Subject: Splice tray for our patch panels

Hello,

We build fibre patch panels and wall boxes and need our own fibre optic splice tray: a shallow tray with a lid that stays attached. It stores finished fusion splices and their spare fibre. We expect to use 200,000 a year.

It must hold 12 or 24 heat-shrink splice sleeves, 2.4 to 3.0 mm across and 40 or 60 mm long, mixed as the job demands. Installers press them in and lift them out by finger. Each splice brings up to 2 m of 0.25 mm fibre on either side, never bent tighter than a 30 mm radius. Cables arrive at any corner, as a 2 to 3 mm tube or up to twelve 0.9 mm pigtails, and are held with 2.5 mm cable ties. A tug must not reach the splices.

The space in the panel is 190 x 125 mm, and 16 mm high with the lid shut. The tray sits flat on the panel, on an M6 stud in the middle, on two M2.5 countersunk screws 74 mm apart or on two M4 screws 95 mm apart, all on its long centre line. Some boxes take several trays, one on another. Each extra tray may add 12 mm at most, and the lower one must be reachable without taking the upper one off.

The lid should fold right back onto the bench and stay there. Opening and closing it should take one thumb and no more than 25 N. Service is indoors and in street cabinets, -40 to +55 °C; people work on the trays between 0 and 40 °C. Please keep the colour light, so that the fibres show up.

We are aiming at a works cost of 0.70 euro, tooling included over three years. The manufacturer is a general plastics and light assembly firm with moulding, thermoforming, machining and a toolroom, and it buys stampings, springs, fasteners, foam and print locally.

Regards,
Purchasing, panel products

**Design reasoning**

**What the fibre and the panel demand**

The tray carries almost no load. What matters is room, bend radius and finger forces. The worst filling is 24 splices with 2 m of fibre on each side, or 96 m. One turn round a tray of this size is about 0.4 m, so some 240 strands lie side by side. At 0.25 mm square each they fill 15 mm², or perhaps 30 mm² loosely coiled.

The other cases are a thumb on the lid, a tug on a cable, and a sleeve held for years at up to 55 °C.

**Twenty-four sleeves in the width**

A 3.0 mm sleeve needs a 3.1 mm slot and a tooth beside it, which gives a pitch of 4.6 mm. Twenty-four slots in one layer take 110 mm. Add about 11 mm for the nut on the M6 stud and 3 mm for walls, and the 125 mm limit leaves no lane for fibre.

Three layers would need only eight slots. But with the bed 3 mm above the underside, the sleeves would reach 12 mm, and the walls would exceed the 12 mm allowed per stacked tray.

Two layers reach 3 + 2 x 3.0 = 9 mm and fit under 10 mm walls. So there are twelve channels, in two banks of six with 20 mm between them for the mountings. The sleeves lie along the tray, each held by two combs in line.

**Room for the coil**

The plan is 170 x 105 mm, with arched ends and a channel at each corner. The narrowest lane lies between the line of the combs and the catch, and is 6.5 mm wide. The tabs leave 6.7 mm above floor level, so the lane offers about 44 mm² for the 30 mm² needed.

The end arches have an inner radius of about 53 mm. Where the coil crosses a corner channel to the side wall, it can turn at about 40 mm. A short curved wall near one end guides smaller loops, and its outer face stays above 30 mm radius. Nine tabs keep the fibre from rising.

**Gripping two sizes, two deep**

Foam strips would grip any size, but they are an extra piece to buy and stick in. Plain springy teeth cost nothing extra, but neighbours share each tooth, so a full comb grips differently from an empty one.

I keep the teeth stiff and give every sleeve its own leaf spring in each comb. A low leaf presses the lower sleeve against the teeth on one side. A high leaf presses the upper sleeve under barbs on the other side. The gaps at rest are 2.1 and 2.0 mm, so sleeves of 2.4 to 3.0 mm bend the leaves by 0.3 to 1.0 mm.

With a rigid root, the high leaf's strain is 1.5 x 1.15 x 1.0 / 9.8² = 1.8%. The real root gives a little, so this is on the high side, but a 3.0 mm sleeve adds about a quarter for a moment as it passes the barbs.

The barbs stand out 0.25 mm, but the opposite tooth is cut back and leaves 3.2 mm beside them. A 3.0 mm sleeve therefore steps past without bending a tooth. The leaves touch within 16 mm of the tray's middle, inside the end of a 40 mm sleeve at 20 mm. A 60 mm sleeve also reaches the outer row of teeth.

**A lid that folds back, and a tray that does the same**

A living hinge would save the snap fit, but it calls for polypropylene, and a second tray could not use it. A metal rod is one more part. Instead, the lid has two moulded pins that snap into C-shaped sockets outside one long wall.

The pins are 2.8 mm in a 3.1 mm bore, with flats 2.35 mm apart. The socket's mouth is 2.1 mm. With the lid 65° open, the flats face the mouth and spread it by only 0.25 mm. Shut, upright or folded back, the round of the pin faces it. The lid opens to 186°, where its free edge rests on the bench.

Each base carries the same pins 10 mm below its sockets. Another tray thus hinges on the one beneath, in place of its lid, at a pitch equal to the wall height.

**A catch for one thumb**

A springy tongue stands in a pocket in the opposite wall, where fibre cannot foul it. Its barb overlaps a bar on the lid by 0.87 mm. On a rigid foot, a tongue 1.15 mm thick, bent 7.8 mm up, would strain 1.5 x 1.15 x 0.87 / 7.8² = 2.5%. That is too much for a lid opened often. So the pocket's floor is 1.2 mm thick and slit along the tongue's foot, and it bends too. The tongue also narrows from 10 to 4.4 mm, which spreads the bending. I estimate 1.7%, still to be tested. The pocket wall, 1.3 mm behind the tip, stops it from being pushed too far.

**Ties and screws that stay flush**

Each corner has four holes of 3 x 3.2 mm. A tie goes down one, under a bridge and up the next, so a tug ends in the floor. The bridge is recessed 1.1 mm from below, which hides a tie about 1 mm thick and lets the tray sit flat. The channel is 12.8 mm wide, enough for twelve 0.9 mm pigtails side by side.

The centre line has a 6.6 mm hole for the stud, two 4.5 mm holes for M4 and two countersunk 3.1 mm holes for M2.5. The floor is 1.5 mm, and a countersink takes 1.2 mm of it, so it swells to 2.1 mm there. Two short bosses and a hollow post also stand on this line.

**Two mouldings in ABS**

At 200,000 a year, injection moulding pays for its steel. Thermoforming has cheap tools but cannot form barbs, leaves or sockets. ABS is stiff, moulds flat and takes the snaps. A polycarbonate blend would be tougher in the cold but dearer, and the cost aim speaks for plain ABS. The light grey is in the resin.

The base is pulled upright. Every tab, barb and high leaf has a window below it, so steel from below forms its underside without moving cores. Faces where steel shuts on steel lean 3°. Only the two hinge lugs, each with its socket and stacking pin, need side cores. The walls are 1.6 mm at the foot and lean 1° on each face. The gate's stub sits in a dimple, clear of the panel.

The lid is a 1.5 mm plate with an edge gate and one side core, for the opening in its catch lug.

**Bought parts and assembly**

Nothing is bought in. Mould both pieces and let them cool flat. Check the slots with a gauge pin. Hold the lid 65° open, press its pins into the sockets, shut it until it clicks, and bag the tray.

**Check against the brief**

- Space 190 x 125 x 16 mm: met, at 170 x 110 x 14.1 mm over hinge and catch.
- 12 or 24 sleeves, mixed sizes: met by the geometry. Finger force, and grip after years at 55 °C, are to be tested; the leaves stay bent and will relax. ABS held at 1.8% for years may also craze, so the creep must be worked out before steel is cut, and the leaves, low and high, made thinner or longer if it is too much.
- 2 m of fibre each side: met on the estimate above for the tray as drawn. The room is to be checked again with the longer guides in place.
- 30 mm bend radius: not yet met. It is kept along the end walls and the guide wall's outer face, but not enforced everywhere. The guide is short, and a fibre drawn tight round its ends or the post would bend more sharply, so loops must lie loose. Before any steel is cut for the base, it needs longer curved guides at both ends that hold even a tight fibre to 30 mm or more. They may take room from the coil. The model does not have them yet: it still has only the short guide wall near one end.
- Cables at any corner, 2.5 mm ties: met. Resistance to a tug is to be tested.
- Mountings, flat seat: met, with the M2.5 holes 74 mm apart, the M4 holes 95 mm apart and nothing moulded below the underside.
- Stacking: met, at 10 mm a tray. An upper tray swings a little over 150° on a flat panel and must not be forced further. A stack has no latch and must be strapped or bolted.
- Lid folds back onto the bench: met, at 186°. If it is held clear of the bench and forced on, it pops off.
- Catch under 25 N: to be tested. I estimate 14 N to shut, 19 N with high friction, and 9 to 16 N to open. With both mouldings at their worst limits the strain may reach 2.5%, again too much, and the 19 N would grow at least in step, to about 28 N. So the tool must hold the overlap close to 0.87 mm, or the tongue must be made thinner.
- -40 to +55 °C: to be tested, above all the snaps at 0 °C and the leaves at both extremes.
- Light colour: met.
- 0.70 euro: not costed. Two pieces, no bought parts, a snap assembly, windows instead of most moving cores and about 60 g of plain ABS all serve it. Resin, machine time, assembly and the tools' share over 600,000 trays must be added up before release.

design.py (build123d, millimetres) builds the pieces and their assembly, and ends with product, the parts list, where each made piece names the folder of its shop programs. Its other words: bodies: what moves as one, the first standing still; joins: how the copies of a body hold; joints: a tree, each at 0 in the pose drawn; after: joints that move first; holds_by: the pair that keeps a setting, or hand, or load; lifted: off the floor for this move; stops: copies that meet at the end of a range; order: each copy with the way it comes from, and how far; show: about six seconds of the product at work; part_of: the larger machine; limbs: a latch, tab or flap that bends as part of its piece; yearly: how many are made in a year; spec: the ratings, loads, sizes and flows of such a product; turn: leaves its place by turning; tools: tool points with their payload.

FILE: design.py
"""Fibre optic splice tray for 12 or 24 splices: a base and a hinged lid, both moulded in ABS."""
import math

from build123d import *


# Outline of base and lid; X and Y are measured from the middle of the tray
LENGTH, WIDTH = 170, 105
EAR_X, EAR_Y, EAR_W = 50, 81, 16  # the four corner channels
NOTCH_Y, NOTCH_R = 73, 1.5  # where an arched end meets a channel
SWELL_FROM, SWELL_TO, SWELL_R = 49.5, 42, 10  # the long sides swell to the full width

# Shell
HEIGHT, FLOOR, WALL, FLOOR_R = 10, 1.5, 1.6, 0.5
DRAFT, SHUT_OFF = 1, 3  # degrees: on walls, and where steel shuts on steel
MOUTH_CHAMFER = 2
TIE_HOLE, TIE_PITCH, TIE_AT = (3, 3.2), (4.6, 5.2), (43.4, 74.6)  # for 2.5 mm cable ties
TIE_SINK, BRIDGE_H, BRIDGE_L, BRIDGE_DRAFT = 1.1, 0.9, 11, 10  # a tie passes under a bridge, clear of the underside
GATE_Y, GATE_D, STUB_H, DIMPLE_D, DIMPLE_H = 10, 2, 0.4, 7, 0.5  # the gate's stub lies in a dimple of the underside

# Tabs that keep the fibre down, each over a window in the floor; placed by the centre of the round tip
TAB_T, TAB_R, WINDOW_GAP, WINDOW_RELIEF = 1.8, 3.4, 1, 0.25
SIDE_TAB_AT, SIDE_TAB_L = (42.5, 54), 7
END_TAB_AT, END_TAB_L, END_TAB_TURN, END_TAB_FLARE = (19, 68.5), 16, 73, 14
GUIDE_TAB_Y, GUIDE_TAB_L = -58, 3
GUIDE_Y, GUIDE_R, GUIDE_ARC = -55, 30, 30  # guide wall at the fibre's least bend radius

# Combs for heat-shrink splice sleeves, 2.4 to 3.0 across and 40 or 60 long, two deep between stiff teeth.
# In each comb every sleeve has a leaf spring of its own, which bends 0.3 to 1 and meets it within 16 of its middle:
# a low leaf presses the lower sleeve to the teeth on the left, a high one the upper sleeve under the barbs on the right.
COMB_X, COMB_Y = 24.5, 21.2
PAD_W, PAD_Y, PAD_H, RIB_R = 31, (11.5, 30), 0.2, 0.9
SLOTS, SLOT_PITCH, SLOT_W = 6, 4.6, 3.1
TOOTH_ROWS, TOOTH_TOP = ((12.4, 14.6), (25.9, 29.4)), 9.8  # where the inner and the outer row begin and end; slim, to leave the leaves room
HOOK, HOOK_Z, HOOK_RAMP, HOOK_LAND, HOOK_LEAD = 0.25, 8.6, 0.5, 0.2, 0.45  # the teeth's barbs
RELIEF, RELIEF_Z = 0.6, 7  # the tooth opposite gives room to pass the barb
SILLS, BED_Z = ((11.5, 12.8), (24.6, 26.3)), 3  # ribs beside the rows, on which the lower sleeves lie
LOW_GRIP, HIGH_GRIP = 2.1, 2  # between a leaf at rest and the teeth opposite
WINDOW_Y, WINDOW_W = (14.2, 25), 29.6  # one window between the rows; the leaves reach inward over it from the outer sill
LOW_X, LOW_T, LOW_ROOT_R = 0.6, 1.1, 0.3  # low leaf, from the middle of its slot
PEG_Y, PEG_D, PEG_LAND, PEG_TOP, PEG_LEAD = 15.6, 1.3, 4.6, 5.3, 33  # the pointed peg on its tip
HIGH_T, HIGH_Z, HIGH_TOP, HIGH_LEAD, HIGH_ROOT = 1.15, 5.6, 8.6, 0.65, 1.5  # high leaf
HIGH_R, HIGH_ARC, HEAD_Y = 36, 15, 18.3  # it curves into the slot and ends in a head as tall as the teeth
ROW_W = (SLOTS + 1) * SLOT_PITCH - SLOT_W

# Holes and bosses on the centre line
STUD_D = 6.6  # M6 clearance, ISO 273
SCREW_Y, SCREW_D, SCREW_HEAD_D = 37, 3.1, 5.5  # M2.5 countersunk screws, ISO 7046
BOLT_Y, BOLT_D = 47.5, 4.5  # M4 clearance, ISO 273
SEAT_D, SEAT_TOP_D, SEAT_H = 12, 6, 0.6  # the floor swells gently round the countersinks
BOSS_D, BOSS_TOP, BOSS_HOLE_D = 5.5, 4.5, 2.4
POST_Y, POST_D, POST_TOP, POST_HOLE_D = 59, 7.5, 7.5, 4

# Hinge: the sockets take the lid's pins, or the stacking pins of a second tray
HINGE_X, HINGE_Y, HINGE_Z = -54, 61, 11.5  # axis raised 1.5 so that the stacking pins clear the underside
PIN_D, PIN_CHAMFER = 2.8, 0.4
PIN_FLATS, SNAP_AT = 2.35, 65  # they pass the socket's mouth with the lid this far open, or forced half a turn further
SOCKET_D, SOCKET_L, BORE_D, END_PLAY = 5.2, 5, 3.1, 0.3
MOUTH_W, MOUTH_LEAD = 2.1, 35  # the socket's snap mouth and the angle of its lead-in
LEG_X, LEG_TOP, LUG_DRAFT = -51, 5.5, 1.5
KNUCKLE_D, KNUCKLE_L, ARM_L, ARM_END_H = 5, 2, 14, 0.8
HINGE_AT = [HINGE_X, 0, HINGE_Z]
PIN_Z = HINGE_Z - HEIGHT  # over the base's underside, and over the lid's inner face

# Catch: a springy tongue, guarded by a pocket in the wall. Its barb holds the bar of the lid's lug; a pull frees it.
POCKET_X, POCKET_W, POCKET_WALL, POCKET_R = 45.6, 14.5, 1.3, 2
POCKET_FLOOR, SLIT_W, ROOT_R = 1.2, 1.5, 0.4  # the floor, slit along the tongue's foot, bends with it
DOOR_W = 7.8  # the gap in the wall that the lug enters
TONGUE_X, TONGUE_T, TONGUE_TOP = 49.1, 1.15, 9.8  # placed by its outer face
TONGUE_W, TONGUE_TIP_W = 10, 4.4  # it narrows, so that it bends evenly
BARB_X, BARB_W, BARB_Z, BARB_LAND, BARB_HOLD, BARB_LEAD = 50.3, 3, 9, 0.2, 60, 30
BARB_WINDOW_L, BARB_WINDOW_W = 2.3, 4.4
CATCH_BENDS = 7.5  # degrees as the bar passes, with the mouldings at their limits

# Lid
LID_T, LID_CORNER_R, LID_EDGE_R = 1.5, 1, 0.5
LINE_W, LINE_DEPTH, LINE_DRAFT = 0.8, 0.3, 20
LUG_X, LUG_L, LUG_W, LUG_H, LUG_WALL = 49.4, 4.1, 6.6, 3.5, 1.3  # it stands out of the edge for a thumbnail
EYE_H, BAR_RAMP = 1.55, 1  # the opening over the lug's bar, and the bar's lead-in
LID_OPEN = 180 + math.degrees(math.asin(HINGE_Z / (WIDTH / 2 - HINGE_X - LID_EDGE_R)))  # its free edge lies on the bench
LID_END = 247.5  # held clear of the bench, its arms meet the stacking knuckles


def lean(height, angle=DRAFT):
    return height * math.tan(math.radians(angle))


def outline():
    """Plan of the tray: arched ends, four ears and swelling sides."""
    notch_x = EAR_X - EAR_W
    with BuildSketch() as plan:
        with BuildLine():
            ThreePointArc((-notch_x, NOTCH_Y), (0, LENGTH / 2), (notch_x, NOTCH_Y))
            side = Polyline((notch_x, NOTCH_Y), (notch_x, EAR_Y), (EAR_X, EAR_Y), (EAR_X, SWELL_FROM), (WIDTH / 2, SWELL_TO))
            mirror(side, Plane.YZ)
            mirror(about=Plane.XZ)
            for x in (-WIDTH / 2, WIDTH / 2):
                Line((x, -SWELL_TO), (x, SWELL_TO))
        make_face()
        fillet([v for v in plan.vertices() if abs(v.Y) < NOTCH_Y - NOTCH_R], SWELL_R)
        fillet([v for v in plan.vertices() if math.isclose(abs(v.Y), NOTCH_Y)], NOTCH_R)
    return plan.sketch


def channel_mouths():
    return GridLocations(2 * EAR_X - EAR_W, 2 * EAR_Y, 2, 2)


def room():
    """The space inside the walls, which runs out through the four channels."""
    with BuildPart() as space:
        with BuildSketch(Plane.XY.offset(FLOOR)):
            add(outline())
            offset(amount=-WALL)
            with channel_mouths():
                Rectangle(EAR_W - 2 * WALL, 4 * WALL)
        extrude(amount=HEIGHT)
        draft(space.faces().filter_by(Plane.XY, reverse=True), Plane.XY, -DRAFT)
        fillet(space.edges().group_by(Axis.Z)[0], FLOOR_R)
    return space.part


def tab_plan():
    """The nine tabs: four on the sides, four on the arches, one on the guide wall."""
    with BuildSketch() as plan:
        for at, turn, length, flare in ((SIDE_TAB_AT, 0, SIDE_TAB_L, 0), (END_TAB_AT, END_TAB_TURN, END_TAB_L, END_TAB_FLARE)):
            touch = Vector(0, TAB_R).rotate(Axis.Z, flare)
            root = touch.Y + lean(length - touch.X, flare)
            with Locations(Location(at, turn)):
                Circle(TAB_R)
                Polygon((touch.X, -touch.Y), (length, -root), (length, root), touch, align=None)
        mirror(about=Plane.YZ)
        mirror(about=Plane.XZ)
        with Locations((0, GUIDE_TAB_Y)):
            Circle(TAB_R)
            Rectangle(2 * TAB_R, GUIDE_TAB_L, align=(Align.CENTER, Align.MIN))
    return plan.sketch


def tab_windows():
    """The space under the tabs, down through the floor. It reaches a little into the walls, with the draft reversed."""
    reverse = lean(HEIGHT, DRAFT / 2)
    with BuildPart() as space:
        with BuildSketch():
            add(tab_plan())
            offset(amount=WINDOW_GAP, kind=Kind.INTERSECTION)
        extrude(amount=HEIGHT - TAB_T, taper=SHUT_OFF)
        with BuildSketch():
            add(outline())
            offset(amount=WINDOW_RELIEF + reverse - WALL)
        extrude(amount=HEIGHT, taper=DRAFT / 2, mode=Mode.INTERSECT)
        with Locations((0, GUIDE_Y + GUIDE_R)):
            root = GUIDE_R + WALL / 2 - WINDOW_RELIEF - reverse
            Cone(root, root + reverse, HEIGHT, align=(None, None, Align.MIN), mode=Mode.SUBTRACT)
    return space.part


def tie_pads():
    return GridLocations(2 * TIE_AT[0], 2 * TIE_AT[1], 2, 2)


def recesses():
    """What is sunk into the underside: the ways for the ties, and the dimple round the gate."""
    with BuildPart() as space:
        with BuildSketch(), tie_pads(), GridLocations(0, TIE_PITCH[1], 1, 2):
            Rectangle(TIE_PITCH[0], TIE_HOLE[1])
        extrude(amount=TIE_SINK, taper=SHUT_OFF)
        with Locations((0, GATE_Y)):
            Cone(DIMPLE_D / 2, DIMPLE_D / 2 - DIMPLE_H, DIMPLE_H, align=(None, None, Align.MIN))
        with Locations((0, GATE_Y, DIMPLE_H)):
            Cylinder(GATE_D / 2, 2 * STUB_H, mode=Mode.SUBTRACT)
    return space.part


def each_slot():
    return GridLocations(SLOT_PITCH, 0, SLOTS, 1)


def four_combs(far):
    """A part of one far comb, at all four combs."""
    pair = [Pos(X=x) * far for x in (-COMB_X, COMB_X)]
    return pair + [part.mirror(Plane.XZ) for part in pair]


def tooth_bars():
    """A comb's two rows of teeth before they are slotted."""
    with BuildPart() as bars:
        for start, end in TOOTH_ROWS:
            with BuildPart() as bar:
                with Locations((0, start)):
                    Box(ROW_W, end - start, TOOTH_TOP, align=(Align.CENTER, Align.MIN, Align.MIN))
                draft(bar.faces().filter_by(Axis.X), Plane.XY, DRAFT / 2)
                draft(bar.faces().filter_by(Axis.Y), Plane.XY, SHUT_OFF)
    return bars.part


def along_high_leaves(section, arc, root=0):
    """A section, drawn about the high leaf's face, swept along its curve and back over its root, in each slot."""
    face = HIGH_R - (HIGH_R + HIGH_GRIP - SLOT_W / 2) / math.cos(math.radians(HIGH_ARC))
    with BuildPart() as leaf:
        with BuildSketch(Plane.XZ.offset(-WINDOW_Y[1])), Locations((face, 0)):
            Polygon(*section, align=None)
        start = leaf.pending_faces[0]
        revolve(axis=Axis((HIGH_R, WINDOW_Y[1], 0), (0, 0, 1)), revolution_arc=arc)
        if root:
            extrude(start, root, dir=(0, 1, 0))
    return [slot * leaf.part for slot in each_slot()]


def comb_windows():
    """The space under a comb's barbs and leaves, down through the floor."""
    side, foot = SLOT_W / 2, SLOT_W / 2 + lean(HOOK_Z, DRAFT / 2)
    spare = lean(HIGH_Z, DRAFT / 2)
    with BuildPart() as space:
        with BuildSketch(Plane.XZ), each_slot():
            Polygon((-foot, 0), (foot, 0), (side, HOOK_Z - HOOK_RAMP), (side - HOOK, HOOK_Z), (-side, RELIEF_Z), align=None)
        extrude(amount=-LENGTH / 2)
        add(tooth_bars(), mode=Mode.INTERSECT)
        with BuildSketch(), Locations((0, WINDOW_Y[0])):
            Rectangle(WINDOW_W, WINDOW_Y[1] - WINDOW_Y[0], align=(Align.CENTER, Align.MIN))
        extrude(amount=BED_Z, taper=SHUT_OFF)
        back, ramp_z = -HIGH_T - spare, HIGH_Z + HIGH_LEAD + spare
        add(along_high_leaves([(back - lean(HIGH_Z, SHUT_OFF), 0), (spare + lean(ramp_z, SHUT_OFF), 0), (spare, ramp_z),
                               (-HIGH_LEAD, HIGH_Z), (back, HIGH_Z)], HIGH_ARC + SHUT_OFF))
    return space.part


def comb():
    """A far comb with its pad of floor."""
    side, throat, land_z = SLOT_W / 2, SLOT_W / 2 - HOOK, HOOK_Z + HOOK_LAND
    with BuildPart() as part:
        # High leaves, which stand on the floor until the windows free them
        foot, neck, crest = (lean(z - HIGH_Z, DRAFT / 2) for z in (0, land_z, TOOTH_TOP))
        add(along_high_leaves([(foot - HIGH_T, 0), (-foot, 0), (-neck, land_z), (-HIGH_LEAD, TOOTH_TOP), (crest - HIGH_T, TOOTH_TOP)],
                              HIGH_ARC, HIGH_ROOT))
        with Locations((0, HEAD_Y, HIGH_TOP)):
            Box(PAD_W, LENGTH, HEIGHT, align=(Align.CENTER, Align.MIN, Align.MIN), mode=Mode.SUBTRACT)

        # Pad, sills, and teeth with a funnel over each slot
        for width, (start, end), top in ((PAD_W, PAD_Y, FLOOR + PAD_H), *[(ROW_W, sill, BED_Z) for sill in SILLS]):
            with Locations((0, start)):
                Box(width, end - start, top, align=(Align.CENTER, Align.MIN, Align.MIN))
        with BuildPart():
            add(tooth_bars())
            with BuildSketch(Plane.XZ), each_slot():
                Polygon((-side, RELIEF_Z), (throat, HOOK_Z), (throat, land_z), (throat + HOOK_LEAD, TOOTH_TOP),
                        (-side - RELIEF, TOOTH_TOP), align=None)
            extrude(amount=-LENGTH / 2, mode=Mode.SUBTRACT)
        add(comb_windows(), mode=Mode.SUBTRACT)

        # Low leaves, level with the sills, each with a rounded root and a peg
        peg, root_y = (LOW_GRIP - side + PEG_D / 2, PEG_Y), WINDOW_Y[1] - lean(BED_Z, SHUT_OFF)
        with BuildSketch(Plane.XY.offset(BED_Z)), each_slot():
            with Locations((LOW_X, root_y)):
                Rectangle(LOW_T, root_y - PEG_Y, align=(Align.CENTER, Align.MAX))
                Rectangle(LOW_T + 2 * LOW_ROOT_R, 2 * LOW_ROOT_R)
                with Locations((0, -LOW_ROOT_R)), GridLocations(LOW_T + 2 * LOW_ROOT_R, 0, 2, 1):
                    Circle(LOW_ROOT_R, mode=Mode.SUBTRACT)
            with Locations(peg):
                Circle(PEG_D / 2)
        extrude(amount=-BED_Z, taper=DRAFT / 2)
        with BuildSketch(Plane.XY.offset(BED_Z)), each_slot(), Locations(peg):
            Circle(PEG_D / 2)
        pegs = extrude(amount=PEG_LAND - BED_Z, taper=DRAFT / 2)
        extrude(pegs.faces().group_by(Axis.Z)[-1], PEG_TOP - PEG_LAND, taper=PEG_LEAD)
    return part.part


def hinge_pin():
    """A pin of the lid or the base, pointing away from the middle of the tray."""
    with BuildPart() as pin:
        with BuildSketch(Plane.XZ.offset(KNUCKLE_L / 2 - HINGE_Y)), Locations((HINGE_X, PIN_Z)):
            Circle(PIN_D / 2)
        extrude(amount=-KNUCKLE_L / 2 - SOCKET_L)
        chamfer(pin.edges().sort_by(Axis.Y)[-1], PIN_CHAMFER)
        with Locations((HINGE_X, 0, PIN_Z)):
            Box(PIN_FLATS, LENGTH, KNUCKLE_D, rotation=(0, SNAP_AT - 90, 0), mode=Mode.INTERSECT)
    return pin.part


def hinge_lugs():
    """Two lugs, each with a snap socket above and a knuckle with a stacking pin below."""
    root_x, foot_y = WALL / 2 - EAR_X, HINGE_Y - lean(HINGE_Z, LUG_DRAFT)
    foot_l, knuckle_h = SOCKET_L + 2 * (HINGE_Y - foot_y), PIN_Z + KNUCKLE_D / 2
    with BuildPart() as lugs:
        with BuildSketch(Plane.YZ.offset(root_x)):
            top_y = foot_y + lean(knuckle_h, LUG_DRAFT)
            Polygon((foot_y - KNUCKLE_L, 0), (foot_y, 0), (top_y, knuckle_h), (top_y - KNUCKLE_L, knuckle_h), align=None)
        extrude(amount=HINGE_X - KNUCKLE_D / 2 - root_x)
        fillet(lugs.edges().group_by(Axis.Z)[-1].sort_by(Axis.X)[0], KNUCKLE_D / 2)
        add(hinge_pin())
        with BuildPart():
            with BuildSketch(Plane.XZ.offset(-foot_y)):
                Polygon((root_x, 0), (root_x, HEIGHT - END_PLAY), (LEG_X, HEIGHT - END_PLAY), (HINGE_X, HINGE_Z),
                        (HINGE_X, HINGE_Z - SOCKET_D / 2), (LEG_X, LEG_TOP), (LEG_X, 0), align=None)
                with Locations((HINGE_X, HINGE_Z)):
                    Circle(SOCKET_D / 2)
                    Circle(BORE_D / 2, mode=Mode.SUBTRACT)
                    Rectangle(SOCKET_D, MOUTH_W, align=(Align.MAX, Align.CENTER), mode=Mode.SUBTRACT)
                    lead = lean(SOCKET_D, MOUTH_LEAD)
                    Polygon((0, 0), (-SOCKET_D, lead), (-SOCKET_D, -lead), align=None, mode=Mode.SUBTRACT)
            extrude(amount=-foot_l)
            with BuildSketch(), Locations((HINGE_X, HINGE_Y + SOCKET_L / 2)):
                Rectangle(2 * SOCKET_D, foot_l)
            extrude(amount=HINGE_Z + SOCKET_D, taper=LUG_DRAFT, mode=Mode.INTERSECT)
        mirror(about=Plane.XZ)
    return lugs.part


def barb_window():
    """The space under the barb of the catch, down through the floor."""
    slope = lean(1, DRAFT / 2)
    with BuildPart() as space:
        with BuildSketch(), Locations((TONGUE_X, 0)):
            Rectangle(2 * BARB_WINDOW_L, BARB_WINDOW_W)
        extrude(amount=BARB_Z, taper=SHUT_OFF)
        split(bisect_by=Plane((TONGUE_X - slope * HEIGHT, 0, BARB_Z), z_dir=(1, 0, -slope)), keep=Keep.TOP)
    return space.part

def make_base():
    with BuildPart() as base:
        # Floor and walls, with the corners of the channel mouths taken off
        with BuildSketch():
            add(outline())
        extrude(amount=HEIGHT)
        draft(base.faces().filter_by(Plane.XY, reverse=True), Plane.XY, DRAFT)
        add(room(), mode=Mode.SUBTRACT)
        with Locations(Pos(Z=HEIGHT)), channel_mouths():
            side = MOUTH_CHAMFER * math.sqrt(2)
            Box(EAR_W, side, side, rotation=(45, 0, 0), mode=Mode.SUBTRACT)

        # Guide wall, tabs and their windows
        with BuildSketch():
            with BuildLine(mode=Mode.PRIVATE) as path:
                CenterArc((0, GUIDE_Y + GUIDE_R), GUIDE_R, 270 - GUIDE_ARC / 2, GUIDE_ARC)
            SlotArc(path.wire(), WALL)
        extrude(amount=HEIGHT, taper=DRAFT)
        fillet(base.edges(Select.NEW), FLOOR_R)
        with BuildSketch(Plane.XY.offset(HEIGHT)):
            add(tab_plan())
            offset(outline(), -WALL / 2, mode=Mode.INTERSECT)
        extrude(amount=-TAB_T)
        add(tab_windows(), mode=Mode.SUBTRACT)

        # Pocket of the catch, its tongue and its barb
        with BuildSketch() as plan, Locations((POCKET_X, 0)):
            Rectangle(WIDTH / 2 - WALL / 2 - POCKET_X, POCKET_W, align=(Align.MIN, Align.CENTER))
            fillet(plan.vertices().group_by(Axis.X)[0], POCKET_R)
        extrude(amount=HEIGHT, taper=DRAFT)
        inner_x, inner_w = POCKET_X + POCKET_WALL, POCKET_W - 2 * POCKET_WALL
        for length, width in ((WIDTH / 2 - WALL + WINDOW_RELIEF - inner_x, inner_w), (POCKET_W, DOOR_W)):
            with BuildSketch(Plane.XY.offset(POCKET_FLOOR)), Locations((inner_x, 0)):
                Rectangle(length, width, align=(Align.MIN, Align.CENTER))
            extrude(amount=HEIGHT, taper=-DRAFT, mode=Mode.SUBTRACT)
        for z, width in ((0, TONGUE_W), (TONGUE_TOP, TONGUE_TIP_W)):
            with BuildSketch(Plane.XY.offset(z)), Locations((TONGUE_X - TONGUE_T / 2, 0)):
                Rectangle(TONGUE_T - 2 * lean(z, DRAFT / 2), width)
        loft()
        fillet(base.edges(Select.NEW).sort_by(Axis.X)[:3], ROOT_R)
        with BuildSketch(), Locations((TONGUE_X, 0)):
            Rectangle(SLIT_W, inner_w, align=(Align.MIN, Align.CENTER))
        extrude(amount=POCKET_FLOOR, mode=Mode.SUBTRACT)
        add(barb_window(), mode=Mode.SUBTRACT)
        with BuildSketch(Plane.XZ):
            back, ridge = TONGUE_X - TONGUE_T / 2, BARB_Z + BARB_LAND
            Polygon((back, BARB_Z - lean(BARB_X - back, 90 - BARB_HOLD)), (BARB_X, BARB_Z), (BARB_X, ridge),
                    (BARB_X - lean(TONGUE_TOP - ridge, BARB_LEAD), TONGUE_TOP), (back, TONGUE_TOP), align=None)
        extrude(amount=BARB_W / 2, both=True)

        add(hinge_lugs())

        # Half-round ribs that tie the combs to each other and to the walls
        with BuildSketch(Plane.YZ), Locations((-COMB_Y, FLOOR), (COMB_Y, FLOOR)):
            Circle(RIB_R)
        extrude(amount=WIDTH / 2 - WALL / 2, both=True)

        # Bosses and mounting holes
        for places, d, top, hole_d in (
            (GridLocations(0, 2 * COMB_Y, 1, 2), BOSS_D, BOSS_TOP, BOSS_HOLE_D),
            (Locations((0, POST_Y)), POST_D, POST_TOP, POST_HOLE_D),
        ):
            with places:
                Cone(d / 2, d / 2 - lean(top), top, align=(None, None, Align.MIN))
                Cone(hole_d / 2, hole_d / 2 + lean(top, DRAFT / 2), top, align=(None, None, Align.MIN), mode=Mode.SUBTRACT)
        Hole(STUD_D / 2)
        with GridLocations(0, 2 * BOLT_Y, 1, 2):
            Hole(BOLT_D / 2)
        with Locations(Pos(Z=FLOOR + SEAT_H)), GridLocations(0, 2 * SCREW_Y, 1, 2):
            Cone(SEAT_D / 2, SEAT_TOP_D / 2, SEAT_H, align=(None, None, Align.MAX))
            CounterSinkHole(SCREW_D / 2, SCREW_HEAD_D / 2, counter_sink_angle=90)

        # Tie holes on either side of a bridge
        with BuildSketch(), tie_pads(), GridLocations(*TIE_PITCH, 2, 2):
            Rectangle(*TIE_HOLE)
        extrude(amount=FLOOR, mode=Mode.SUBTRACT)
        with BuildSketch(Plane.XY.offset(FLOOR)), tie_pads():
            Rectangle(TIE_PITCH[0] - TIE_HOLE[0], BRIDGE_L)
        extrude(amount=BRIDGE_H, taper=BRIDGE_DRAFT)
        add(recesses(), mode=Mode.SUBTRACT)

        # The combs take the place of the floor under their pads
        with BuildSketch(), GridLocations(2 * COMB_X, sum(PAD_Y), 2, 2):
            Rectangle(PAD_W, PAD_Y[1] - PAD_Y[0])
        extrude(amount=HEIGHT, mode=Mode.SUBTRACT)
        add(four_combs(comb()))
    return base.part

def lug_gap():
    """The space between the cheeks of the lid's lug, which opens outward and downward."""
    with BuildPart() as space:
        with BuildSketch(), Locations((LUG_X, 0)):
            half, length = LUG_W / 2 - LUG_WALL, 2 * LUG_L
            Polygon((0, -half), (length, -half - lean(length)), (length, half + lean(length)), (0, half), align=None)
        extrude(amount=-LUG_H, taper=-DRAFT)
    return space.part


def lid_line():
    """The fine groove along the lid's inner face."""
    with BuildPart() as space:
        with BuildSketch(Plane.XZ):
            Trapezoid(LINE_W, LINE_DEPTH, 90 - LINE_DRAFT, align=(Align.CENTER, Align.MIN))
        extrude(amount=LENGTH / 2, both=True)
    return space.part


def make_lid():
    """Its inner face lies on z = 0."""
    with BuildPart() as lid:
        # Plate, with a fine line along its inner face
        with BuildSketch() as plan:
            add(outline())
            fillet([v for v in plan.vertices() if math.isclose(abs(v.Y), EAR_Y)], LID_CORNER_R)
        extrude(amount=LID_T)
        draft(lid.faces().filter_by(Plane.XY, reverse=True), Plane.XY, DRAFT)
        fillet(lid.edges().group_by(Axis.Z)[-1], LID_EDGE_R)
        add(lid_line(), mode=Mode.SUBTRACT)

        # Hinge arms, which run on as ribs over the outer face and thin toward their crests
        with BuildPart():
            with BuildSketch(Plane.XZ.offset(END_PLAY - HINGE_Y)):
                end_x, crest = HINGE_X + ARM_L, PIN_Z + KNUCKLE_D / 2
                with Locations((HINGE_X, PIN_Z)):
                    Circle(KNUCKLE_D / 2)
                Polygon((HINGE_X, 0), (end_x, 0), (end_x, LID_T), (end_x - ARM_END_H, LID_T + ARM_END_H), (HINGE_X, crest), align=None)
            extrude(amount=KNUCKLE_L)
            with BuildSketch(Plane.YZ), Locations((HINGE_Y - END_PLAY - KNUCKLE_L / 2, PIN_Z)):
                Trapezoid(KNUCKLE_L, KNUCKLE_D, 90 - DRAFT, align=(Align.CENTER, Align.MIN))
                Rectangle(KNUCKLE_L, KNUCKLE_D, align=(Align.CENTER, Align.MAX))
            extrude(amount=-WIDTH, mode=Mode.INTERSECT)
            add(hinge_pin())
            mirror(about=Plane.XZ)

        # U-shaped lug of the catch; an opening in its back leaves the bar that the barb holds
        with BuildSketch(), Locations((LUG_X, 0)):
            Rectangle(LUG_L, LUG_W, align=(Align.MIN, Align.CENTER))
        extrude(amount=-LUG_H, taper=DRAFT)
        add(lug_gap(), mode=Mode.SUBTRACT)
        with BuildSketch(Plane.XZ), Locations((LUG_X, 0)):
            ramp_h = LUG_H - BAR_RAMP / lean(1, BARB_LEAD)
            Polygon((lean(EYE_H), -EYE_H), (lean(ramp_h), -ramp_h), (BAR_RAMP, -LUG_H), (LUG_WALL, -LUG_H),
                    (LUG_WALL + lean(LUG_H - EYE_H), -EYE_H), align=None)
        extrude(amount=(LUG_W - LUG_WALL) / 2, both=True)
    return lid.part


if __name__ == "__main__":
    assembly = Compound(children=[
        Location((0, 0, 0)) * make_base(),  # Base-1
        Location(HINGE_AT, (0, -LID_OPEN, 0)) * Pos(-HINGE_X, 0, -PIN_Z) * make_lid(),  # Lid-1
    ])

product = {
    "name": "Fibre optic splice tray",
    "yearly": 200000,
    "part_of": "fibre patch panel",
    "pieces": {
        "Base": {"folder": "base", "material": "ABS", "finish": "#ccd5d0 plastic"},
        "Lid": {"folder": "lid", "material": "ABS", "finish": "#ccd5d0 plastic"},
    },
    "bodies": {"base": ["Base-1"], "lid": ["Lid-1"]},
    "joins": [["Lid-1", "Base-1", "snap"]],  # the hinge pins snap through the mouths of their sockets, and turn there
    "joints": [{"name": "lid", "type": "hinge", "on": "base", "moves": "lid", "at": HINGE_AT, "axis": [0, 1, 0],
                "range": [LID_OPEN - LID_END, LID_OPEN], "lifted": True, "holds_by": "hand",
                "after": {"catch": CATCH_BENDS}}],  # the lug's bar bends the catch by itself, going in and coming out
    "limbs": [{"name": "catch", "of": "Base-1", "at": [TONGUE_X - TONGUE_T / 2, 0, POCKET_FLOOR], "axis": [0, -1, 0], "range": [0, CATCH_BENDS],
               "box": [[TONGUE_X - TONGUE_T - ROOT_R, -TONGUE_W / 2, POCKET_FLOOR + 0.1], [BARB_X + END_PLAY, TONGUE_W / 2, HEIGHT]]}],
    "stops": [{"joint": "lid", "at": end, "between": ["Lid-1", "Base-1"]} for end in (LID_OPEN - LID_END, LID_OPEN)],
    "order": [
        {"put": ["Base-1"]},
        {"put": ["Lid-1"], "turn": {"at": HINGE_AT, "axis": [0, 1, 0], "angle": LID_OPEN - SNAP_AT}, "from": [-1, 0, 0], "travel": 15},
    ],
    "show": [
        {"move": {"lid": LID_OPEN - 2}, "seconds": 1.8},
        {"move": {"lid": LID_OPEN - 1.5, "catch": CATCH_BENDS}, "seconds": 0.3},
        {"move": {"lid": LID_OPEN - 0.4}, "seconds": 0.3},
        {"move": {"lid": LID_OPEN, "catch": 0}, "seconds": 0.2},
        {"move": {"lid": LID_OPEN}, "seconds": 0.8},
        {"move": {"lid": LID_OPEN - 0.4, "catch": CATCH_BENDS}, "seconds": 0.4},
        {"move": {"lid": LID_OPEN - 1.5}, "seconds": 0.3},
        {"move": {"lid": LID_OPEN - 2, "catch": 0}, "seconds": 0.2},
        {"move": {"lid": 0}, "seconds": 1.8},
    ],
    "spec": {
        "size": [None, LENGTH, None], "grams": 60, "celsius": [-40, 55],
        "mates": [["Base-1", f"PCD {2 * SCREW_Y}"]],  # two countersunk holes that far apart
        "swap": {"pull": [0, 0, 1], "grip": "Base-1", "tools": True},  # lid open, ties cut and the panel's own screws undone
    },
}
